Visit note, county records office, for the design team.

The registry clerks stamp forms all day with loose stamps and open ink pads. The prints are blotchy and the pads dry out. They want a self-inking desk stamp: it stands on the form, the hand pushes the handle down, it prints, comes back up by itself and takes fresh ink. With our office dealers this makes 12,000 a year.

What it has to do:
- Carry the standard 66.7 × 31.8 mm imprint. Local stamp shops supply it in 2 mm cling-backed rubber, which holds only on a smooth surface.
- Print evenly, with no smear at the edges.
- Let clerks change imprint and ink pad without tools, with both hands free.
- Fit the counter shelf: at most 255 mm high, 100 mm wide and 70 mm deep, everything included.
- Weigh no more than 400 g.
- Give a firm print at 80 N on the handle. The mechanism itself may take 25 N at most.
- Take 200 N straight down from a careless user, or 30 N sideways at the top with the base held, without bending.
- Print on a soft blotter: the rubber must reach 0.8 mm below the feet.
- Stay upright when tilted by 10 degrees.
- Last ten years at 100 prints a day, about 250,000 in all.

It lives indoors, but water-based ink gets everywhere.

We would build it as any office-hardware firm does: our own presses, lathes and assembly benches, with outside suppliers for moulding, die casting, cold heading, wood, wire, rubber, textiles, plating and standard hardware.

## Design

**What the counter asks**

Three loads matter: 80 N for a good print, 200 N from a careless hand, and 30 N sideways at the top. The rubber must meet pad and paper flat, or the edges smear. Size rules out several layouts.

**Getting the rubber from pad to paper**

1. *The die turns over; the pad stays put.* If the rubber always faced down, the pad would have to slide aside by its own depth of about 36 mm. With a 42 mm deep frame that makes 78 mm, over the 70 mm limit. So the pad faces down under the frame's top, and the die rests against it face up and turns 180° on the way down.

2. *Pins and forks turn it, not a rack.* A rack and pinion would turn the die evenly over the 39.5 mm stroke. The imprint's edge, 15.9 mm from the axle, would then rise 15.9 × π/39.5 = 1.26 mm for each millimetre the axle sinks, and dig into the pad. Instead, a forked ear at each end of the die slides on a fixed guide pin 31.5 mm above the desk. The axle starts 20 mm above the pins and ends 19.5 mm below them.

3. *The frame slots bow round the pins.* They are straight for the first 3 mm and the last 2.5 mm, so the die leaves the pad and meets the paper level. Between, they carry the axle 6.9 mm forward. It must pass the 8 mm spacer on each pin, which needs 4 + 2 = 6 mm. Level slots in the yoke let the axle float. The ramps lean 28° from plumb and would lock only at a friction angle of (90 − 28)/2 = 31°, a coefficient of 0.6.

4. *The stroke stays at 39.5 mm.* A longer one would ease the ramps, but each millimetre counts three times in the height: in the frame, in the gap above it and in the handle's bore. Ten more would give 259 mm, over the limit.

**Keeping the push straight**

5. *One central tube.* The yoke pivots on the axle, so it needs a guide. Two outside columns with 12 mm sleeves would add 24 mm to the 88 mm over the axle fittings: 112 mm, too wide. A 12.7 mm tube on the frame's top runs inside a sleeve in the handle, with 0.15 mm of play over 35 mm.

6. *The spring hides in tube and handle.* It is 0.9 mm wire, 9.5 mm outside, with 42 active coils and 155 mm free length. Its rate is 81,500 × 0.9⁴/(8 × 8.6³ × 42) = 0.25 N/mm, so it gives 8.8 N at rest and 18.7 N at the paper. Such a slender spring would bow; the tube holds it below and the top button's long shank above.

7. *The tube foot is bored 5 mm.* The handle displaces 127 mm² × 39.5 mm = 5 cm³ of air, which a greased sleeve would trap.

**Pieces that carry the hand**

8. *Yoke:* S355 strip, 2 × 16 mm. At 200 N each leg takes 100 N, and the strip beside the seat sees 100 × 25.2/10.7 = 236 MPa.

9. *Axle:* 4 mm boron steel. With the die at the end of its side play, 100 × 6.3/6.28 = 100 MPa.

10. *Die plate:* 1.2 mm S355 with 5 mm flanges. At 80 N a flat plate would sag about 0.3 mm in the middle and print faintly; the flanges cut this to 0.02 mm. A smooth 1.5 mm ABS layer gives the rubber something to cling to.

11. *Frame:* one folded piece of 1.5 mm S355. Both slots and pin holes are pierced in one strip, so they line up better than in separate plates. Two 4 mm rods tie the feet, and the print lands between them. The feet spread to 53 mm against tipping.

12. *Handle:* turned ash, with 3.3 mm of wood round the sleeve at the neck. The same shape in aluminium would weigh about 149 g instead of 37 g and bring the stamp to some 460 g.

**Changing rubber and pad**

13. *A lever locks the yoke 20 mm down.* The die then stands on edge with the imprint toward the user. The spring's 14 N draws the lever's nose further into its notch.

14. *The pad sits in an ABS drawer.* It rests on four ledges pushed in from the end plates. A push on the front grip frees a spring tongue, and the tray comes out to the rear.

**Making, at 12,000 a year**

- Frame, yoke, die plate: progressive dies; reliefs beside the bends of frame and die plate.
- Lock lever: pierced and blanked from 2 mm DC01.
- Rods, pins, lock rivet, tube foot, axle, button, front stud: cold-headed wire, so plain shanks and small heads.
- Guide tube and sleeve: cut from drawn tube, then reamed and chamfered.
- Handle: turned, bored, drilled, sanded and oiled.
- Spring: coiled music wire with closed ends.
- Tray: injection moulded, with 1° of draft.
- Felt, cloth and mounting layer: cut on steel-rule dies. Imprint: laser-cut to order.
- Steel pieces are nickel-plated against the ink, except the greased spring and the stainless spacers and curved washer.

Bought: two spacer washers, an M3 large washer, a curved spring washer and a push-on clip.

**Assembly**

1. Rivet the tube foot into the frame, then the guide pins with their spacers, then the lock lever with its curved washer.
2. Pass the brace rods through the feet and rivet them.
3. Press on the guide tube and drop in the greased spring.
4. Press button and stud into the handle; rivet the sleeve into the yoke; glue on the handle.
5. Glue the mounting layer to the die plate and lay on the imprint.
6. Slide the die in on edge from the rear, forks first, and swing it up.
7. Glue felt and cloth into the tray and slide it in above the lowered die.
8. Hold the yoke down in a fixture, thread the axle, and push on washer and clip.

**Check against the brief**

- Volume, 12,000 a year: not shown; tools and pieces must be costed first.
- Imprint 66.7 × 31.8 mm in 2 mm rubber: met.
- Even print without smears: to be tested. Three plays of 0.1 mm over 19.5 mm let the free die rock 0.9° until pad or paper levels it.
- Changes without tools, hands free: met by lock and drawer; the feel of the catch is to be tested.
- Size: met, at 229 mm high, 88 mm wide and 60.5 mm deep, against 255, 100 and 70 mm.
- Mass: met, 350 g of 400 g.
- Firm print at 80 N: to be tested.
- Mechanism force: the spring takes 18.7 N of the 25 N; friction is to be tested, also on the way up, which ends on 8.8 N.
- 200 N down: not met on an uneven print, otherwise to be tested. The yoke holds on a level print, at 236 MPa. With a card under one end of the imprint and the stamp held upright, one leg can take nearly all the load: 2 × 236 = 472 MPa, over the yield. It needs thicker strip; 2.5 mm would see about 300 MPa. The forks' hardest case is a card under the front or rear edge. Each fork then takes 200 × 15.9/19.5/2 = 82 N, and one prong sees 82 × 13.2/3.87 = 280 MPa against a yield of 355 MPa; the bends that join the ears to the die plate are not worked out, and must be before release.
- 30 N sideways: to be tested. It puts 30 × 0.159 = 4.8 N·m on the frame's top, which I estimate yields at about 6 N·m. If it bends, the top needs ribs or thicker sheet.
- Reach below the feet: to be tested. It is 0.9 mm with the play taken up, which leaves only 0.1 mm for tolerances and the rubber's give. Add these up first, and deepen the frame's slots if they come to more.
- 10° tilt: to be tested. With the centre of mass an estimated 90 mm up, 22.5/90 gives 14°.
- 250,000 prints: to be tested. The spring works at about 650 MPa, modest for music wire, but the slides are greased, not hardened; if they wear loose, slots and forks need hardening.
- Water-based ink: to be tested. Riveting can crack the nickel, and only grease guards the spring; the plating's thickness is still to be set.

Weak spots still open: the yoke yields at about 300 N even on a level print, so it won't bear a person's weight, and the oiled, unvarnished ash will take ink stains. Varnish it, or ask the records office whether stains matter.

design.py (build123d, millimetres) builds the pieces and their assembly, and ends with product, the parts list, where each made piece names the folder of its shop programs. Its other words: bodies: what moves as one, the first standing still; joins: how the copies of a body hold; joints: a tree, each at 0 in the pose drawn; after: joints that move first; holds_by: the pair that keeps a setting, or hand, or load; flexible: thin and springy; stops: copies that meet at the end of a range; loops: pins that close a linkage; followers: pushed along until they touch; springs: their two ends; order: each copy with the way it comes from, and how far; show: about six seconds of the product at work; comes_out: pulls right out; along: threaded on before the wire is fixed; pushed: stays until it is moved on; limbs: a latch, tab or flap that bends as part of its piece; yearly: how many are made in a year; spec: the ratings, loads, sizes and flows of such a product; turn: leaves its place by turning; aside: pushed off its place meanwhile.

FILE: design.py
"""Self-inking tumbler stamp: folded steel frame with bowed slots, sliding yoke, forked die plate and an ash handle."""
from math import asin, cos, hypot, radians, sin, sqrt, tan

from build123d import *


# Imprint and stroke
PRINT_W, PRINT_D, PRINT_R = 66.7, 31.8, 1  # standard 2 5/8 x 1 1/4 inch imprint
RUBBER_T, MOUNT_T = 2, 1.5
AXLE_Z, AXLE_END, TIP_D = 51.5, 45.5, 3
AXLE_D = 4
FACE = 12  # axle to rubber face
STROKE = AXLE_Z - FACE  # down to the paper
SPARE_DOWN, SPARE_UP = 1, 1.5  # slot left beyond paper and pad
BOTTOM = STROKE + SPARE_DOWN
PLAY = 0.2  # of pins in punched holes and slots
RIVET_PLAY, TIGHT = 0.1, 0.1  # of tenons in their holes; interference of knurled shanks
SLOT_W = AXLE_D + PLAY
SLOT_ENDS = (FACE - SPARE_DOWN + PLAY / 2, AXLE_Z + SPARE_UP)

# Frame
FRAME_T, FRAME_R, FRAME_H = 1.5, 1.2, 69.5
INNER_X, TOP_Y, FLANGE_Z = 36, 21, 61
OUTER_X, UNDER_Z = INNER_X + FRAME_T, FRAME_H - FRAME_T
BEND_X, BEND_Y, BEND_Z = INNER_X - FRAME_R, TOP_Y - FRAME_T - FRAME_R, UNDER_Z - FRAME_R  # where the bends begin
RELIEF, CORNER_R = 1.5, 1
SHOULDER_Z, WAIST_Y, WAIST_Z, ANKLE_Y, ANKLE_Z, ARCH_Z = 47, 14, 31, 18, 12, 4.5  # end plate's outline
ROD_D, ROD_Y, ROD_Z, ROD_HEAD = 4, 22, 4.5, (5, 1.1)
ROD_TENON = 3
BOSS_D, BOSS_H = 19, 1
LEDGE_Y, LEDGE_L, LEDGE_W, LEDGE_H = 8, 10, 2.5, 1.6  # bridges whose cut upper edges carry the tray
CATCH_W, CATCH_END, CATCH_Y, CATCH_D = 11, 27, 22.5, 3.4  # tab behind the guide tube, and its hole for the tray's tongue
STOP_Y, STOP_Z, STOP_W = 23.2, 51.5, 4  # tab that stops the lock lever both ways

# Guide tube and spring
TUBE_D = 12.7  # 1/2 inch drawn tube
TUBE_WALL, TUBE_L, TUBE_CHAMFER, TUBE_MOUTH = 1, 85, 0.4, 0.3
BEAD_D, BEAD_H = 15.2, 1.8
SPIGOT_D, SPIGOT_TIGHT, SPIGOT_L, FOOT_TENON, FOOT_TAIL = 11, 0.05, 8, 9, (12.5, 0.8)  # the spigot is knurled
VENT_D = 5  # through the tube foot, so that no air is shut in tube and handle
FOOT_Z = FRAME_H + BOSS_H
SPRING_WIRE, SPRING_D, SPRING_COILS, SPRING_FREE = 0.9, 9.5, 42, 155

# Yoke
YOKE_T, YOKE_R, YOKE_W, YOKE_X, YOKE_Z = 2, 2, 16, 40.5, 115
SEAT_D, SEAT_RISE, JOGGLE_X, JOGGLE_ANGLE = 28, 2, 17.3, 30
EYE_D, BLEND_R = 21, 6
EYE_Y = (YOKE_W - EYE_D) / 2  # the eye stands out in front only, so that the rear edge is straight for the lock
SEAT_Z = YOKE_Z + SEAT_RISE
SLEEVE_D, SLEEVE_BORE, SLEEVE_L, SLEEVE_TENON, SLEEVE_TAIL = 16, 12.85, 40, 14.6, (16.2, 0.6)
MOUTH_D, MOUTH_Z = 13.2, 5  # the sleeve's riveted end is relieved, and passes over the tube's pressed end

# Handle
HANDLE_L, HEAD_R, HEAD_Z = 108, 17, 92
COLLAR_D, COLLAR_TOP_D, COLLAR_H, COLLAR_R = 34, 30.6, 9, 1
TAPER = 4  # degrees a side
GLUE_PLAY = 0.1  # round the sleeve, which would split the neck if it were tight
BORES = [(SLEEVE_D + GLUE_PLAY, SLEEVE_L + 2), (13.5, 83)]  # for the sleeve, and for guide tube and spring
BUTTON_HEAD, STUD_HEAD, STUD_Z = (10, 3.8), (5.5, 2), 88.5
BUTTON_SHANK, STUD_SHANK = (7, 75), (2.6, 8)  # knurled where they sit in the wood
BUTTON_POINT = (4, 3)  # tip and length of the cone that enters the spring
SPRING_Z = FOOT_Z + BEAD_H + SPIGOT_L
SPRING_L = SEAT_Z + BORES[-1][1] - SPRING_Z
CROWN = (sqrt(HEAD_R ** 2 - (HANDLE_L - HEAD_Z) ** 2), HANDLE_L)  # rim of the flat under the button
CHEEK = (HEAD_R * cos(radians(TAPER)), HEAD_Z - HEAD_R * sin(radians(TAPER)))  # where the dome runs into the taper
STUD_SEAT = Plane((0, (CHEEK[1] - STUD_Z) * tan(radians(TAPER)) - CHEEK[0], STUD_Z), x_dir=(1, 0, 0),
                  z_dir=(0, -cos(radians(TAPER)), -sin(radians(TAPER))))

# Guide pins, and the slots that bow round them
PIN_Z, PIN_L, PIN_HEAD, SPACER = 31.5, 3.4, (6.5, 1.2), (8, 4.3, 1.6)
PIN_D, TENON_D, SINK_D = 4, 2.5, 4.4  # shoulder, tenon and countersink of the small rivets
BOW, BOW_RAMP, BOW_R = 8, 15, 8
THROW = BOW - BOW_R * (hypot(BOW, BOW_RAMP) / BOW_RAMP - 1)  # how far the axle moves forward
SPARE_SIDE = 1  # left at each end of the yoke's slots, so that a leaning tube doesn't bind the axle
FLOAT_ENDS = (SPARE_SIDE, -THROW - SPARE_SIDE)

# Die plate
DIE_T, DIE_R, DIE_X, DIE_Y, DIE_FLANGE = 1.2, 1, 34.1, 16.5, 5
DIE_TOP = FACE - RUBBER_T - MOUNT_T
DIE_NECK = DIE_X - DIE_T - DIE_R - RELIEF / 2  # centre of the reliefs' round ends
DIE_NOTCH = (2 * LEDGE_Y + LEDGE_L, 2 * DIE_X - PRINT_W)  # the ends are cut back to the imprint where they pass the tray's ledges
EAR_W, EAR_L, FORK_ROOT = 13, 24, 6.3

# Pad
TRAY_W, TRAY_D, TRAY_H, TRAY_R, TRAY_WALL, TRAY_FLOOR, DRAFT = 71.4, 38.7, 5.1, 2.5, 1.2, 1.2, 1
TRAY_ABOVE, TRAY_BELOW = 0.1, 0.2  # play under the frame's top and over the ledges, with the die at rest
TRAY_Z = UNDER_Z - TRAY_ABOVE - TRAY_H  # its rim
LEDGE_Z = TRAY_Z - TRAY_BELOW - LEDGE_W / 2
LEAD_X, LEAD_L, LEAD_H = 34, 5, 1.8  # ramps under the leading corners
GRIP_W, GRIP_Y, GRIP_DROP, GRIP_T, GRIP_LEAN = 17, 24.5, 2, 2.6, 3
GRIP_KNEE = (-TRAY_D / 2 - GRIP_DROP * tan(radians(GRIP_LEAN)), -GRIP_DROP)
PULL_W, PULL_Y, PULL_T, PULL_LIP = 40, 34, 1.6, 0.8  # rear tab that the tray is drawn out by
TONGUE_W, TONGUE_L, TONGUE_T, TONGUE_GAP, TONGUE_R, BUMP_H = 4, 18, 2, 1.2, 0.5, 1.4
PAD_W, PAD_D, PAD_R, FELT_T, CLOTH_T = 68.6, 35.6, 1.5, 3, 0.5

# Lock
LOCK_Y, LOCK_Z, LOCK_HEAD = 16, 58.5, (6, 2.5)
LOCK_T, LOCK_BOSS, LOCK_TAIL = 2, 4.5, 0.7
WAVE, WAVE_H, WAVE_GAP = (9, 4.3, 0.2), 1.05, 0.7  # light curved washer, its free height, and the gap that it presses in
NOSE_L, NOSE_R, NOSE_ANGLE, LOCK_SWING = 15, 1.5, -105, 30
LEVER_ARMS = [(NOSE_ANGLE, NOSE_L, NOSE_R), (-55, 11, 1.5), (36.5, 14, 3)]  # nose, heel and thumb piece: angle, length, tip radius
LOCK_STROKE = AXLE_Z - PIN_Z  # the die stands on edge, with the imprint toward the user
LOCK_FREE, NOTCH_PLAY, NOTCH_FLOOR, NOTCH_H = 5, 0.8, 9, 18  # further stroke at which the nose swings freely; the notch
NOTCH_Y = LOCK_Y + NOSE_L * cos(radians(NOSE_ANGLE - LOCK_SWING)) - NOSE_R - NOTCH_PLAY
NOTCH_Z = LOCK_Z + NOSE_L * sin(radians(NOSE_ANGLE - LOCK_SWING)) - NOSE_R + LOCK_STROKE

# Axle fittings
AXLE_HEAD, END_PLAY = (7, 2), 1
WASHER = (9, 3.2, 0.8)  # ISO 7093 M3
CLIP_D, CLIP_H, CLIP_T, CLIP_TEETH = 9.8, 1.3, 0.2, 6


def rounded(*corners):
    """A polygon; a corner (x, y, r) is rounded to r."""
    with BuildSketch() as shape:
        Polygon(*[c[:2] for c in corners], align=None)
        for x, y, r in (c for c in corners if len(c) == 3):
            fillet(shape.vertices().sort_by_distance((x, y, 0))[0], r)
    face = shape.face()
    return face if face.normal_at().Z > 0 else -face


def mirrored(corners):
    """The same corners on the other side of x = 0, in the order that closes the outline."""
    return [(-x, *rest) for x, *rest in reversed(corners)]


def channel(half, top, bottom, t, r):
    """Section of a sheet that is folded down at both sides."""
    side = [(half - t, top - t, r), (half - t, bottom), (half, bottom), (half, top, r + t)]
    return rounded(*side, *mirrored(side))


def dome(d, h, z):
    """Half section of a domed head that stands on z, with a small rim."""
    rim = 0.3
    with BuildSketch() as head:
        with BuildLine():
            Polyline((0, z + h), (0, z), (d / 2, z), (d / 2, z + rim))
            TangentArc((0, z + h), (d / 2, z + rim), tangent=(1, 0))
        make_face()
    return head.sketch


def flat_head(d, h, z):
    """Half section of a flat head that stands on z, with a rounded edge."""
    return rounded((0, z), (d / 2, z), (d / 2, z + h, 0.6 * h), (0, z + h))


def step(d, z0, z1):
    """Half section of a plain length of a round piece."""
    return rounded((0, z0), (d / 2, z0), (d / 2, z1), (0, z1))


def pointed(d, length, lead=0.4):
    """Half section of a shank below z = 0, with a chamfered tip."""
    return rounded((0, 0), (0, -length), (d / 2 - lead, -length), (d / 2, lead - length), (d / 2, 0))


def revolved(*sections):
    with BuildPart() as piece:
        with BuildSketch(Plane.XZ):
            for section in sections:
                add(section)
        revolve(axis=Axis.Z)
    return piece.part


def ring(d, bore, length):
    with BuildPart() as piece:
        with BuildSketch():
            Circle(d / 2)
            Circle(bore / 2, mode=Mode.SUBTRACT)
        extrude(amount=length)
    return piece.part


def pad(w, d, r, t):
    with BuildPart() as piece:
        with BuildSketch():
            RectangleRounded(w, d, r)
        extrude(amount=t)
    return piece.part


def end_plate():
    """Outline of an end plate, in y and z, up to the frame's top."""
    toe, front = ROD_Y + ROD_Z, TOP_Y - FRAME_T - PLAY
    leg = [(WAIST_Y, WAIST_Z, 30), (ANKLE_Y, ANKLE_Z, 6), (toe, 7, 4), (toe, 0, 4), (ANKLE_Y, 0, 4), (WAIST_Y, ARCH_Z, 5)]
    with BuildSketch() as plate:
        add(rounded((TOP_Y, FRAME_H), (TOP_Y, SHOULDER_Z, 12), *leg, *mirrored(leg), (-front, SHOULDER_Z, 12),
                    (-front, BEND_Z - RELIEF, CORNER_R), (RELIEF - BEND_Y, BEND_Z - RELIEF, CORNER_R), (RELIEF - BEND_Y, FRAME_H)))
    return plate.sketch


def axle_slot():
    """Slot in an end plate: straight, bowed forward round the guide pin, and straight again."""
    with BuildSketch() as slot:
        with BuildLine() as path:
            FilletPolyline((0, SLOT_ENDS[1]), (0, PIN_Z + BOW_RAMP), (-BOW, PIN_Z), (0, PIN_Z - BOW_RAMP), (0, SLOT_ENDS[0]), radius=BOW_R)
        SlotArc(path.wire(), SLOT_W)
    return slot.sketch


def catch_tab():
    """Plan of the tab on the rear edge of the frame's top."""
    side = [(CATCH_W, 0), (CATCH_W, TOP_Y), (CATCH_W / 2, TOP_Y, CORNER_R), (CATCH_W / 2, CATCH_END, CORNER_R)]
    return rounded(*side, *mirrored(side))


def make_frame():
    with BuildPart() as frame:
        with BuildSketch(Plane.XZ):
            add(channel(OUTER_X, FRAME_H, 0, FRAME_T, FRAME_R))
        extrude(amount=ROD_Y + ROD_Z, both=True)
        with BuildSketch(Plane.YZ):
            add(end_plate())
            add(axle_slot(), mode=Mode.SUBTRACT)
        extrude(amount=OUTER_X, both=True, mode=Mode.INTERSECT)
        with Locations(left(-OUTER_X, 0, PIN_Z), right(OUTER_X, 0, PIN_Z)):
            CounterSinkHole((TENON_D + RIVET_PLAY) / 2, SINK_D / 2, FRAME_T, 90)
        # Front flange, on a neck between two bend reliefs
        with BuildSketch(Plane.YZ):
            add(channel(TOP_Y, FRAME_H, FLANGE_Z, FRAME_T, FRAME_R))
            split(bisect_by=Plane.YZ.offset(-BEND_Y), keep=Keep.BOTTOM)
        extrude(amount=OUTER_X, both=True)
        fillet(frame.edges().filter_by(Axis.Y).filter_by_position(Axis.Z, FLANGE_Z, FLANGE_Z), CORNER_R)
        with BuildSketch(Plane.XY.offset(UNDER_Z)):
            with Locations((0, RELIEF / 2 - BEND_Y)):
                Rectangle(2 * BEND_X - RELIEF, RELIEF)
                with GridLocations(2 * BEND_X - RELIEF, 0, 2, 1):
                    Circle(RELIEF / 2, mode=Mode.SUBTRACT)
        extrude(amount=FRAME_T)
        # Catch for the tray
        with BuildSketch(Plane.XY.offset(UNDER_Z)):
            add(catch_tab())
            with Locations((0, CATCH_Y)):
                Circle(CATCH_D / 2, mode=Mode.SUBTRACT)
        extrude(amount=FRAME_T)
        # Boss for the guide tube; its hollow keeps the rivet clear of the tray
        for z, mode in ((FRAME_H, Mode.ADD), (UNDER_Z, Mode.SUBTRACT)):
            with Locations((0, 0, z + BOSS_H / 2)):
                Cone(BOSS_D / 2 + BOSS_H, BOSS_D / 2, BOSS_H, mode=mode)
        with Locations((0, 0, FRAME_H)):
            Cylinder((FOOT_TENON + RIVET_PLAY) / 2, 2 * FRAME_T, mode=Mode.SUBTRACT)
        # Ledges for the tray: strips of the end plates, sheared along both edges and pushed in
        for x, mode in ((INNER_X, Mode.ADD), (OUTER_X, Mode.SUBTRACT)):
            with BuildSketch(Plane.XY.offset(LEDGE_Z)):
                with PolarLocations(x - LEDGE_H / 2, 2), Locations((0, -LEDGE_Y), (0, LEDGE_Y)):
                    Trapezoid(LEDGE_L, LEDGE_H, 45, rotation=90)
            extrude(amount=LEDGE_W / 2, both=True, mode=mode)
        # Stop for the lock lever, bent out from the right end plate's rear edge
        with BuildSketch(Plane.XY.offset(STOP_Z)):
            add(rounded((INNER_X, TOP_Y), (OUTER_X, TOP_Y), (OUTER_X, STOP_Y, FRAME_R), (YOKE_X, STOP_Y), (YOKE_X, STOP_Y + FRAME_T),
                        (INNER_X, STOP_Y + FRAME_T, FRAME_R + FRAME_T)))
        extrude(amount=STOP_W)
        # The rods enter from the left and are riveted on the right; only the right end plate carries the lock
        with BuildSketch(Plane.YZ):
            with Locations((-ROD_Y, ROD_Z), (ROD_Y, ROD_Z)):
                Circle((ROD_D + RIVET_PLAY) / 2)
        extrude(amount=-OUTER_X, mode=Mode.SUBTRACT)
        with BuildSketch(Plane.YZ):
            with Locations((-ROD_Y, ROD_Z), (ROD_Y, ROD_Z)):
                Circle((ROD_TENON + RIVET_PLAY) / 2)
            with Locations((LOCK_Y, LOCK_Z)):
                Circle((TENON_D + RIVET_PLAY) / 2)
        extrude(amount=OUTER_X, mode=Mode.SUBTRACT)
    return frame.part


def make_brace_rod():
    """Its shoulder is riveted against the right end plate."""
    # A knurl under the head, 4.3 over its crests, bites into the left end plate; the shank is drawn plain
    length = INNER_X + OUTER_X
    tail = mirror(dome(*ROD_HEAD, FRAME_T), Plane.XZ)
    return revolved(dome(*ROD_HEAD, length), step(ROD_D, 0, length), step(ROD_TENON, -FRAME_T, 0), tail)


def make_tube_foot():
    """Its collar is the bead at the foot of the tube; the spring stands on its spigot, round the vent."""
    r, top = (SPIGOT_D + SPIGOT_TIGHT) / 2, BEAD_H + SPIGOT_L
    body = rounded((0, 0), (BEAD_D / 2, 0, 0.8), (BEAD_D / 2, BEAD_H, 0.8), (r, BEAD_H), (r, top - 1), (r - 0.4, top), (0, top))
    with BuildPart() as foot:
        add(revolved(body, step(FOOT_TENON, -FRAME_T, 0), step(FOOT_TAIL[0], -FRAME_T - FOOT_TAIL[1], -FRAME_T)))
        Hole(VENT_D / 2)
    return foot.part


def make_guide_tube():
    with BuildPart() as tube:
        add(ring(TUBE_D, TUBE_D - 2 * TUBE_WALL, TUBE_L))
        chamfer(tube.edges().group_by(Axis.Z)[-1].sort_by(SortBy.RADIUS)[-1], TUBE_CHAMFER)
        chamfer(tube.edges().group_by(Axis.Z)[-1].sort_by(SortBy.RADIUS)[0], TUBE_MOUTH)
        with Locations(Rot(X=180)):
            Hole(SPIGOT_D / 2, SPIGOT_L + 1)  # reamed for the tube foot
    return tube.part


def yoke_leg(notched):
    """Outline of a leg about the axle, up to the yoke's top. The right one has the lock's notch."""
    top, z = YOKE_Z - AXLE_Z, NOTCH_Z - AXLE_Z
    with BuildSketch() as leg:
        with Locations((EYE_Y, 0)):
            Circle(EYE_D / 2)
        Rectangle(YOKE_W, top, align=(Align.CENTER, Align.MIN))
        fillet(leg.vertices().filter_by_position(Axis.Y, 1, EYE_D), BLEND_R)
        if notched:
            add(rounded((YOKE_W / 2, z), (NOTCH_Y, z, CORNER_R), (NOTCH_Y, z + NOTCH_FLOOR, 3), (YOKE_W / 2, z + NOTCH_H)), mode=Mode.SUBTRACT)
    return leg.sketch


def yoke_seat():
    """Plan of the raised seat, out to the joggles."""
    with BuildSketch() as seat:
        Circle(SEAT_D / 2)
        Rectangle(2 * (JOGGLE_X - YOKE_R / 2), YOKE_W)
        fillet(seat.vertices().filter_by_position(Axis.X, -SEAT_D / 2 + 1, SEAT_D / 2 - 1), BLEND_R)
    return seat.sketch


def make_yoke():
    """Origin on the axle, which floats forward and back in a level slot in each leg."""
    top, seat, big = YOKE_Z - AXLE_Z, SEAT_Z - AXLE_Z, YOKE_R + YOKE_T
    foot, shift = JOGGLE_X + SEAT_RISE / tan(radians(JOGGLE_ANGLE)), YOKE_T * tan(radians(JOGGLE_ANGLE / 2))
    side = [(JOGGLE_X + shift, seat, big), (foot + shift, top, YOKE_R), (YOKE_X, top, big), (YOKE_X, top - 2 * big),
            (YOKE_X - YOKE_T, top - 2 * big), (YOKE_X - YOKE_T, top - YOKE_T, YOKE_R), (foot, top - YOKE_T, big), (JOGGLE_X, seat - YOKE_T, YOKE_R)]
    with BuildPart() as yoke:
        with BuildSketch(Plane.XZ):
            add(rounded(*side, *mirrored(side)))
        extrude(amount=YOKE_W / 2, both=True)
        with BuildSketch(Plane.XY.offset(seat)):
            add(yoke_seat())
        extrude(amount=-YOKE_T)
        with Locations((0, 0, seat)):
            Hole((SLEEVE_TENON + RIVET_PLAY) / 2, YOKE_T)
        for x, notched in ((-YOKE_X, False), (YOKE_X - YOKE_T, True)):
            with BuildSketch(Plane.YZ.offset(x)):
                add(yoke_leg(notched))
                split(bisect_by=Plane.XZ.offset(big - top))
                SlotCenterPoint((-THROW / 2, 0), (FLOAT_ENDS[0], 0), SLOT_W, mode=Mode.SUBTRACT)
            extrude(amount=YOKE_T)
    return yoke.part


def make_sleeve():
    """Glued into the handle, and keyed by a knurl in the thick collar; its thin end is rolled over under the yoke's seat."""
    with BuildPart() as sleeve:
        add(revolved(step(SLEEVE_D, 0, SLEEVE_L), step(SLEEVE_TENON, -YOKE_T, 0), step(SLEEVE_TAIL[0], -YOKE_T - SLEEVE_TAIL[1], -YOKE_T)))
        chamfer(sleeve.edges().group_by(Axis.Z)[-1], TUBE_CHAMFER)
        Hole(SLEEVE_BORE / 2)
        with Locations((0, 0, MOUTH_Z)):
            Cylinder(MOUTH_D / 2, SLEEVE_L, align=(Align.CENTER, Align.CENTER, Align.MAX), mode=Mode.SUBTRACT)
    return sleeve.part


def handle_section():
    neck = (CHEEK[0] - (CHEEK[1] - COLLAR_H) * tan(radians(TAPER)), COLLAR_H)
    with BuildSketch() as section:
        with BuildLine():
            Polyline(CROWN, (0, HANDLE_L), (0, 0), (COLLAR_D / 2, 0), (COLLAR_TOP_D / 2, COLLAR_H), neck, CHEEK)
            RadiusArc(CHEEK, CROWN, -HEAD_R)
        make_face()
        fillet(section.vertices().filter_by_position(Axis.Y, 0, COLLAR_H).filter_by_position(Axis.X, 1, COLLAR_D), COLLAR_R)
    return section.sketch


def make_handle():
    with BuildPart() as handle:
        add(revolved(handle_section()))
        for d, depth in BORES:
            with Locations(Rot(X=180)):
                Hole(d / 2, depth)
        for seat, (d, length) in ((Pos(Z=HANDLE_L), BUTTON_SHANK), (STUD_SEAT.location, STUD_SHANK)):
            with Locations(seat):
                Cylinder((d - TIGHT) / 2, 2 * (length + 1), mode=Mode.SUBTRACT)
    return handle.part


def make_top_button():
    """Its shank runs on through the spring into the guide tube, and keeps the spring straight."""
    (d, h), (shank, length), (tip, cone) = BUTTON_HEAD, BUTTON_SHANK, BUTTON_POINT
    return revolved(rounded((0, 0), (d / 2, 0), (d / 2, 0.5, 0.5), (d / 5, h, 4), (0, h)),
                    rounded((0, 0), (0, -length), (tip / 2, -length), (shank / 2, cone - length), (shank / 2, 0)))


def make_front_stud():
    return revolved(dome(*STUD_HEAD, 0), pointed(*STUD_SHANK))


def make_axle():
    """It ties the yoke to the frame and carries the die. Its shoulder stops washer and clip short of the yoke."""
    return revolved(dome(*AXLE_HEAD, 0), step(AXLE_D, -2 * YOKE_X - END_PLAY, 0), pointed(TIP_D, YOKE_X + AXLE_END))


def make_clip():
    """Push-on retainer for a 3 mm shaft; its teeth bite into the axle."""
    bore, root = TIP_D / 2 - 0.03, CLIP_D / 2 - 1.5
    with BuildPart() as clip:
        add(revolved(rounded((CLIP_D / 2, 0), (CLIP_D / 2, CLIP_T), (root, CLIP_T), (bore, CLIP_H), (bore, CLIP_H - CLIP_T), (root, 0))))
        with PolarLocations(root / 2, CLIP_TEETH):
            Box(root, 0.5, 3 * CLIP_H, mode=Mode.SUBTRACT)
    return clip.part


def make_guide_pin():
    """Its tenon is upset until it fills hole and countersink, flush with the end plate's outer face."""
    r = (TENON_D + RIVET_PLAY) / 2
    tail = rounded((0, 0), (0, -FRAME_T), (SINK_D / 2, -FRAME_T), (r, SINK_D / 2 - r - FRAME_T), (r, 0))
    return revolved(flat_head(*PIN_HEAD, PIN_L), step(PIN_D, 0, PIN_L), tail)


def die_ear():
    """Outline of a forked ear about the axle, up to the die plate's top."""
    with BuildSketch() as ear:
        add(rounded((EAR_W / 2, DIE_TOP), (-EAR_W / 2, DIE_TOP), (-EAR_W / 2, -EAR_L), (EAR_W / 2, -EAR_L)))
        SlotCenterPoint((0, -EAR_L), (0, -FORK_ROOT), PIN_D + PLAY, mode=Mode.SUBTRACT)
        fillet(ear.vertices().group_by(Axis.Y)[0], 1.8)
    return ear.sketch

def make_die_plate():
    """Origin on the axle. Flanges at front and rear keep the face flat."""
    with BuildPart() as die:
        with BuildSketch(Plane.YZ):
            add(channel(DIE_Y, DIE_TOP, DIE_TOP - DIE_FLANGE, DIE_T, DIE_R))
        extrude(amount=DIE_X, both=True)
        fillet(die.edges().filter_by(Axis.Y).group_by(Axis.Z)[0], CORNER_R)
        with BuildSketch(Plane.XY.offset(DIE_TOP)):
            with GridLocations(2 * DIE_X, EAR_W + RELIEF, 2, 2):
                SlotCenterToCenter(2 * (DIE_X - DIE_NECK), RELIEF)
            with GridLocations(2 * DIE_X, 0, 2, 1):
                Rectangle(2 * (DIE_T + DIE_R), EAR_W + RELIEF)
                SlotOverall(*DIE_NOTCH, rotation=90)
        extrude(amount=-DIE_T, mode=Mode.SUBTRACT)
        with BuildPart():
            with BuildSketch(Plane.XZ):
                add(channel(DIE_X, DIE_TOP, -EAR_L, DIE_T, DIE_R))
            extrude(amount=EAR_W / 2, both=True)
            with BuildSketch(Plane.YZ):
                add(die_ear())
                Circle(SLOT_W / 2, mode=Mode.SUBTRACT)
            extrude(amount=DIE_X, both=True, mode=Mode.INTERSECT)
    return die.part


def make_mounting_layer():
    return pad(PRINT_W, PRINT_D, PRINT_R, MOUNT_T)


def make_imprint():
    """The customer's wording is left off."""
    return pad(PRINT_W, PRINT_D, PRINT_R, RUBBER_T)


def tray_room():
    with BuildPart() as room:
        with BuildSketch():
            RectangleRounded(TRAY_W - 2 * TRAY_WALL, TRAY_D - 2 * TRAY_WALL, TRAY_R - TRAY_WALL)
        extrude(amount=TRAY_H - TRAY_FLOOR, taper=DRAFT)
        fillet(room.edges().group_by(Axis.Z)[-1], 0.4)
    return room.part


def tongue_window():
    with BuildPart() as window:
        with BuildSketch():
            with Locations((0, CATCH_Y)):
                RectangleRounded(2 * TONGUE_L, TONGUE_W + 2 * TONGUE_GAP, TONGUE_R)
        extrude(amount=TRAY_H, taper=DRAFT)
    return window.part


def tray_ramps():
    """What is taken from under the two leading corners, so that they ride up onto the ledges."""
    front = -TRAY_D / 2
    with BuildPart() as ramps:
        with BuildSketch(Plane.YZ):
            add(rounded((front + LEAD_L, 0), (front, LEAD_H), (front - LEAD_L, 0)))
        extrude(amount=TRAY_W / 2 + LEAD_L, both=True)
        with BuildSketch(Plane.XZ):
            Trapezoid(2 * LEAD_X, 2 * LEAD_H, 135, align=(Align.CENTER, Align.MIN))
        extrude(amount=TRAY_D, mode=Mode.SUBTRACT)
    return ramps.part


def make_pad_tray():
    """Open downward, rim on z = 0. A push on the front grip unclicks it, and it is drawn out by the rear tab."""
    low, back, guard = -GRIP_DROP - GRIP_T, TRAY_WALL - TRAY_D / 2, CATCH_Y + TONGUE_W / 2 + TONGUE_GAP + TRAY_WALL
    draft = -low * tan(radians(DRAFT))
    side = [(TRAY_W / 2, -TRAY_D / 2, TRAY_R), (TRAY_W / 2, TRAY_D / 2, TRAY_R), (PULL_W / 2, TRAY_D / 2, CORNER_R), (PULL_W / 2, guard, TRAY_R)]
    with BuildPart() as tray:
        with BuildSketch():
            add(rounded(*side, *mirrored(side)))
        extrude(amount=TRAY_H, taper=DRAFT)
        fillet(tray.edges().group_by(Axis.Z)[-1], FRAME_R - TRAY_ABOVE)
        add([tray_room(), tongue_window(), tray_ramps()], mode=Mode.SUBTRACT)
        with BuildPart():
            with BuildSketch(Plane.YZ):
                add(rounded((-TRAY_D / 2, 0), GRIP_KNEE, (-GRIP_Y, -GRIP_DROP), (draft - GRIP_Y, low), (back - draft, low), (back, 0)))
            extrude(amount=GRIP_W / 2, both=True)
            with BuildSketch(Plane.XZ):
                add(rounded((GRIP_W / 2, 0), (-GRIP_W / 2, 0), (draft - GRIP_W / 2, low, CORNER_R), (GRIP_W / 2 - draft, low, CORNER_R)))
            extrude(amount=GRIP_Y, mode=Mode.INTERSECT)
        # Rear tab with a lip for the finger
        with BuildPart():
            root, lip = guard - TRAY_WALL / 2, PULL_T + PULL_LIP
            with BuildSketch(Plane.YZ):
                add(rounded((root, 0), (PULL_Y, 0), (PULL_Y, lip, PULL_LIP), (PULL_Y - PULL_T, lip, PULL_LIP),
                            (PULL_Y - lip, PULL_T, PULL_LIP), (root + PULL_T, PULL_T, CORNER_R), (root, 2 * PULL_T)))
            extrude(amount=PULL_W / 2, both=True)
            with BuildSketch():
                RectangleRounded(PULL_W - 2 * TRAY_R, 2 * PULL_Y, TRAY_R)
            extrude(amount=TRAY_H, taper=DRAFT, mode=Mode.INTERSECT)
        # Spring tongue, sunk in its window so that only the point that clicks into the frame's catch stands out
        with BuildSketch(Plane.XY.offset(TRAY_H)):
            near, far = CATCH_Y - TONGUE_W / 2, CATCH_Y + TONGUE_W / 2
            add(rounded((-TONGUE_W / 2, near, CORNER_R), (TONGUE_L, near), (TONGUE_L, far), (-TONGUE_W / 2, far, CORNER_R)))
        extrude(amount=-TONGUE_T)
        fillet(tray.edges(Select.NEW).filter_by_position(Axis.Z, 0, TRAY_H - TONGUE_R), TONGUE_R)
        with Locations((0, CATCH_Y, TRAY_H + BUMP_H / 2)):
            Cone(CATCH_D / 2, CATCH_D / 2 - BUMP_H, BUMP_H)
    return tray.part


def make_ink_felt():
    return pad(PAD_W, PAD_D, PAD_R, FELT_T)


def make_pad_cloth():
    return pad(PAD_W, PAD_D, PAD_R, CLOTH_T)


def make_lock_lever():
    """The nose swings into the yoke's notch. The frame's stop lies between heel and thumb piece, and ends both ways."""
    with BuildPart() as lever:
        with BuildSketch() as outline:
            Circle(LOCK_BOSS)
            for angle, length, r in LEVER_ARMS:
                lean = asin((LOCK_BOSS - r) / length)
                flank = [(LOCK_BOSS * cos(lean), LOCK_BOSS * sin(lean)), (r * cos(lean), length + r * sin(lean))]
                with Locations(Rot(Z=angle - 90)):
                    add(rounded(*flank, *mirrored(flank)))
                    with Locations((0, length)):
                        Circle(r)
            fillet([v for v in outline.vertices() if LOCK_BOSS + 0.01 < Vector(v).length < 2 * LOCK_BOSS], 1.5)
            Circle((PIN_D + PLAY) / 2, mode=Mode.SUBTRACT)
        extrude(amount=LOCK_T)
    return lever.part


def make_lock_rivet():
    length = WAVE_GAP + LOCK_T
    return revolved(dome(*LOCK_HEAD, length), step(PIN_D, 0, length), step(TENON_D, -FRAME_T, 0), step(PIN_D, -FRAME_T - LOCK_TAIL, -FRAME_T))


def make_wave_washer():
    """Drawn at its free height; end plate and lever press it to the gap with about 15 N."""
    d, bore, t = WAVE
    rise = WAVE_H - t
    r = (d * d / 4 + rise * rise) / (2 * rise)
    with BuildPart() as washer:
        add(Pos(Z=-WAVE_H) * ring(d, bore, 3 * WAVE_H))
        with BuildSketch(Plane.XZ):
            with Locations((0, rise - r)):
                Circle(r + t)
                Circle(r, mode=Mode.SUBTRACT)
        extrude(amount=d, both=True, mode=Mode.INTERSECT)
    return washer.part


def right(x, y, z):
    """A place whose z axis points to the right."""
    return Plane.YZ.location * Pos(y, z, x)


def left(x, y, z):
    return right(x, y, z) * Rot(Y=180)


if __name__ == "__main__":
    rod, pin, spacer = make_brace_rod(), make_guide_pin(), ring(*SPACER)
    pin_places = [right(-INNER_X, 0, PIN_Z), left(INNER_X, 0, PIN_Z)]
    pad_z = TRAY_Z + TRAY_H - TRAY_FLOOR - FELT_T
    assembly = Compound(children=[
        Location() * make_frame(),  # Frame-1
        *[left(INNER_X, y, ROD_Z) * rod for y in (-ROD_Y, ROD_Y)],  # Brace rod
        Pos(Z=FOOT_Z) * make_tube_foot(),  # Tube foot-1
        Pos(Z=FOOT_Z + BEAD_H) * make_guide_tube(),  # Guide tube-1
        Pos(Z=SPRING_Z) * ring(SPRING_D, SPRING_D - 2 * SPRING_WIRE, SPRING_L),  # Return spring-1
        Pos(Z=AXLE_Z) * make_yoke(),  # Yoke-1
        Pos(Z=SEAT_Z) * make_sleeve(),  # Sleeve-1
        Pos(Z=SEAT_Z) * make_handle(),  # Handle-1
        Pos(Z=SEAT_Z + HANDLE_L) * make_top_button(),  # Top button-1
        Pos(Z=SEAT_Z) * STUD_SEAT.location * make_front_stud(),  # Front stud-1
        right(YOKE_X, 0, AXLE_Z) * make_axle(),  # Axle-1
        left(-YOKE_X - END_PLAY, 0, AXLE_Z) * ring(*WASHER),  # Axle washer-1
        left(-YOKE_X - END_PLAY - WASHER[2], 0, AXLE_Z) * make_clip(),  # Axle clip-1
        *[place * pin for place in pin_places],  # Guide pin
        *[place * spacer for place in pin_places],  # Spacer
        Pos(Z=AXLE_Z) * make_die_plate(),  # Die plate-1
        Pos(Z=AXLE_Z + DIE_TOP) * make_mounting_layer(),  # Mounting layer-1
        Pos(Z=AXLE_Z + DIE_TOP + MOUNT_T) * make_imprint(),  # Imprint-1
        Pos(Z=TRAY_Z) * make_pad_tray(),  # Pad tray-1
        Pos(Z=pad_z) * make_ink_felt(),  # Ink felt-1
        Pos(Z=pad_z - CLOTH_T) * make_pad_cloth(),  # Pad cloth-1
        right(OUTER_X - (WAVE_H - WAVE_GAP) / 2, LOCK_Y, LOCK_Z) * make_wave_washer(),  # Wave washer-1
        right(OUTER_X + WAVE_GAP, LOCK_Y, LOCK_Z) * make_lock_lever(),  # Lock lever-1
        right(OUTER_X, LOCK_Y, LOCK_Z) * make_lock_rivet(),  # Lock rivet-1
    ])

SHEET, WIRE, AXLE_WIRE, TUBE = "steel DC01", "cold-heading steel C10C", "bolt steel 23MnB4", "mild steel S235"
STRONG_SHEET = "structural steel S355"


def made(name, material, finish="nickel", **more):
    return {name: {"folder": name.lower().replace(" ", "_"), "material": material, "finish": finish, **more}}


product = {
    "name": "Self-inking stamp",
    "yearly": 12000,
    "pieces": {
        **made("Frame", STRONG_SHEET), **made("Yoke", STRONG_SHEET), **made("Die plate", STRONG_SHEET), **made("Lock lever", SHEET),
        **made("Brace rod", WIRE, set=True), **made("Tube foot", WIRE, set=True),
        **made("Guide pin", WIRE, set=True), **made("Lock rivet", WIRE, set=True),
        **made("Axle", AXLE_WIRE), **made("Top button", WIRE), **made("Front stud", WIRE),
        **made("Guide tube", TUBE), **made("Sleeve", TUBE, set=True),
        **made("Return spring", "spring steel", "steel"),
        **made("Handle", "ash", "ash"),
        **made("Pad tray", "ABS", "black plastic"),
        **made("Ink felt", "felt", "dark grey felt"), **made("Pad cloth", "fabric", "black fabric"),
        **made("Mounting layer", "ABS", "black plastic"), **made("Imprint", "rubber NR", "#a8483a rubber"),
        "Spacer": {"bought": "spacer washer 4.3 x 8 x 1.6", "material": "stainless steel 304", "finish": "stainless steel"},
        "Axle washer": {"bought": "large washer ISO 7093 M3, 3.2 x 9 x 0.8", "material": "mild steel S235", "finish": "nickel"},
        "Wave washer": {"bought": "curved spring washer 4.3 x 9 x 0.2, 1.05 high", "material": "stainless spring steel 301",
                        "finish": "stainless steel", "flexible": True},
        "Axle clip": {"bought": "push-on retaining clip for a 3 mm shaft", "material": "spring steel", "finish": "nickel", "flexible": True},
    },
    "bodies": {
        "frame": ["Frame-1"],
        "yoke": ["Yoke-1", "Sleeve-1", "Handle-1", "Top button-1", "Front stud-1"],
        # The axle with its washer and clip is also free to roll in its slots, and the spacers to turn on their pins
        "axle": ["Axle-1", "Axle washer-1", "Axle clip-1"],
        "die": ["Die plate-1", "Mounting layer-1", "Imprint-1"],
        "tray": ["Pad tray-1", "Ink felt-1", "Pad cloth-1"],
        "lever": ["Lock lever-1"],
    },
    "joins": [
        *[[rivet, "Frame-1", "stake"] for rivet in ("Brace rod-1", "Brace rod-2", "Tube foot-1", "Guide pin-1", "Guide pin-2", "Lock rivet-1")],
        ["Tube foot-1", "Guide tube-1", "press"], ["Sleeve-1", "Yoke-1", "stake"], ["Sleeve-1", "Handle-1", "glue"],
        *[[knurled, "Handle-1", "press"] for knurled in ("Top button-1", "Front stud-1")],
        ["Axle clip-1", "Axle-1", "clamp"],
        ["Mounting layer-1", "Die plate-1", "glue"], ["Ink felt-1", "Pad tray-1", "glue"],
        ["Imprint-1", "Mounting layer-1", "glue"],  # it only clings, and peels off to be changed
        ["Pad cloth-1", "Ink felt-1", "glue"],  # bonded hot through an open web that lets the ink pass
    ],
    "joints": [
        # With the tray out, the yoke rises 1.5 further, to the slots' upper ends
        {"name": "press", "type": "slide", "on": "frame", "moves": "yoke", "at": [0, 0, SEAT_Z], "axis": [0, 0, -1], "range": [0, BOTTOM]},
        {"name": "float", "type": "slide", "on": "yoke", "moves": "axle", "at": [0, 0, AXLE_Z], "axis": [0, -1, 0],
         "range": [-SPARE_SIDE, THROW + SPARE_SIDE]},
        # The play of slots and forks lets the die rock 1 degree at pad and paper
        {"name": "flip", "type": "hinge", "on": "axle", "moves": "die", "at": [0, 0, AXLE_Z], "axis": [1, 0, 0], "range": [-1, 181]},
        {"name": "lock", "type": "hinge", "on": "frame", "moves": "lever", "at": [OUTER_X, LOCK_Y, LOCK_Z], "axis": [-1, 0, 0],
         "range": [0, LOCK_SWING], "after": {"press": LOCK_STROKE + LOCK_FREE}, "holds_by": ["Wave washer-1", "Lock lever-1"]},
        {"name": "drawer", "type": "slide", "on": "frame", "moves": "tray", "at": [0, 0, TRAY_Z], "axis": [0, 1, 0], "range": [0, 46],
         "comes_out": True, "after": {"press": LOCK_STROKE}},
    ],
    "limbs": [{"name": "tongue", "of": "Pad tray-1", "at": [TONGUE_L, CATCH_Y, TRAY_Z + TRAY_H - TONGUE_T / 2], "axis": [0, -1, 0], "range": [0, 4.5],
               "box": [[-TONGUE_W, CATCH_Y - TONGUE_W / 2 - PLAY, 0], [TONGUE_L - CORNER_R, CATCH_Y + TONGUE_W / 2 + PLAY, TRAY_H + BUMP_H + PLAY]]}],
    "stops": [
        {"joint": "press", "at": 0, "between": ["Imprint-1", "Pad cloth-1"]},
        {"joint": "press", "at": BOTTOM, "between": ["Axle-1", "Frame-1"]},
        *[{"joint": "lock", "at": end, "between": ["Lock lever-1", "Frame-1"]} for end in (0, LOCK_SWING)],
        {"joint": "drawer", "at": 0, "between": ["Pad tray-1", "Frame-1"]},
    ],
    # The frame's slots lead the axle round the guide pins; these, sliding in the forks, turn the die
    "followers": [
        {"joint": "float", "between": ["Axle-1", "Frame-1"], "pushed": True},
        {"joint": "tongue", "between": ["tongue", "Frame-1"], "toward": -1},
    ],
    "loops": [{"type": "slot", "between": ["die", "frame"], "at": [DIE_X, 0, PIN_Z], "axis": [1, 0, 0], "along": [0, 0, 1]}],
    "springs": [{"copy": "Return spring-1", "from": ["frame", [0, 0, SPRING_Z]], "to": ["yoke", [0, 0, SPRING_Z + SPRING_L]]}],
    "order": [
        {"put": ["Frame-1"]},
        {"put": ["Tube foot-1"], "from": [0, 0, 1], "travel": 15},
        *[{"put": [f"{piece}-{n}"], "from": [way, 0, 0], "travel": 8} for n, way in ((1, 1), (2, -1)) for piece in ("Spacer", "Guide pin")],
        *[{"put": [copy], "from": [1, 0, 0], "travel": 10} for copy in ("Wave washer-1", "Lock lever-1", "Lock rivet-1")],
        {"put": ["Brace rod-1", "Brace rod-2"], "from": [-1, 0, 0], "travel": 85},
        {"put": ["Guide tube-1"], "from": [0, 0, 1], "travel": 15},
        {"put": ["Return spring-1"], "from": [0, 0, 1], "travel": 85},
        {"group": "grip", "steps": [
            {"put": ["Handle-1"]},
            {"put": ["Top button-1"], "from": [0, 0, 1], "travel": 80},
            {"put": ["Front stud-1"], "from": list(STUD_SEAT.z_dir), "travel": 12}]},
        {"group": "top", "steps": [
            {"put": ["Yoke-1"]},
            {"put": ["Sleeve-1"], "from": [0, 0, 1], "travel": 10},
            {"put": ["@grip"], "from": [0, 0, 1], "travel": 45}]},
        {"group": "printing face", "steps": [
            {"put": ["Die plate-1"]},
            {"put": ["Mounting layer-1"], "from": [0, 0, 1], "travel": 10},
            {"put": ["Imprint-1"], "from": [0, 0, 1], "travel": 10}]},
        # The finished die goes on edge from the rear, forks first, onto the guide pins, and is swung up
        {"put": ["@printing face"], "turn": {"at": [0, 0, PIN_Z], "axis": [-1, 0, 0], "angle": 90}, "from": [0, 1, 0], "travel": 35},
        {"group": "pad", "steps": [
            {"put": ["Pad tray-1"]},
            {"put": ["Ink felt-1"], "from": [0, 0, -1], "travel": 12},
            {"put": ["Pad cloth-1"], "from": [0, 0, -1], "travel": 12}]},
        # Without the axle the die sinks on its forks, and the tray's grip passes over it
        {"put": ["@pad"], "from": [0, 1, 0], "travel": 55, "aside": {c: [0, 0, -8] for c in ("Die plate-1", "Mounting layer-1", "Imprint-1")}},
        # A fixture holds the yoke down until the axle is in; spring, tube and slots are greased
        {"put": ["@top"], "from": [0, 0, 1], "travel": 165},
        {"put": ["Axle-1"], "from": [1, 0, 0], "travel": 95},
        {"put": ["Axle washer-1"], "from": [-1, 0, 0], "travel": 8},
        {"put": ["Axle clip-1"], "from": [-1, 0, 0], "travel": 8},
    ],
    "show": [
        {"move": {"press": STROKE}, "seconds": 1.4}, {"move": {"press": 0}, "seconds": 1.1},
        {"move": {"press": LOCK_STROKE + LOCK_FREE}, "seconds": 0.8}, {"move": {"lock": LOCK_SWING}, "seconds": 0.4},
        {"move": {"press": LOCK_STROKE}, "seconds": 0.2}, {"move": {"drawer": 30}, "seconds": 0.6}, {"move": {"drawer": 0}, "seconds": 0.6},
        {"move": {"press": LOCK_STROKE + LOCK_FREE}, "seconds": 0.2}, {"move": {"lock": 0}, "seconds": 0.4}, {"move": {"press": 0}, "seconds": 0.8},
    ],
    "spec": {"size": [88, 60.5, 229], "grams": 350, "loads": [{"joint": "press", "newtons": 80}],
             "work": [{"drive": "press", "by": "hand", "out": "flip", "travel": 180}]},
}
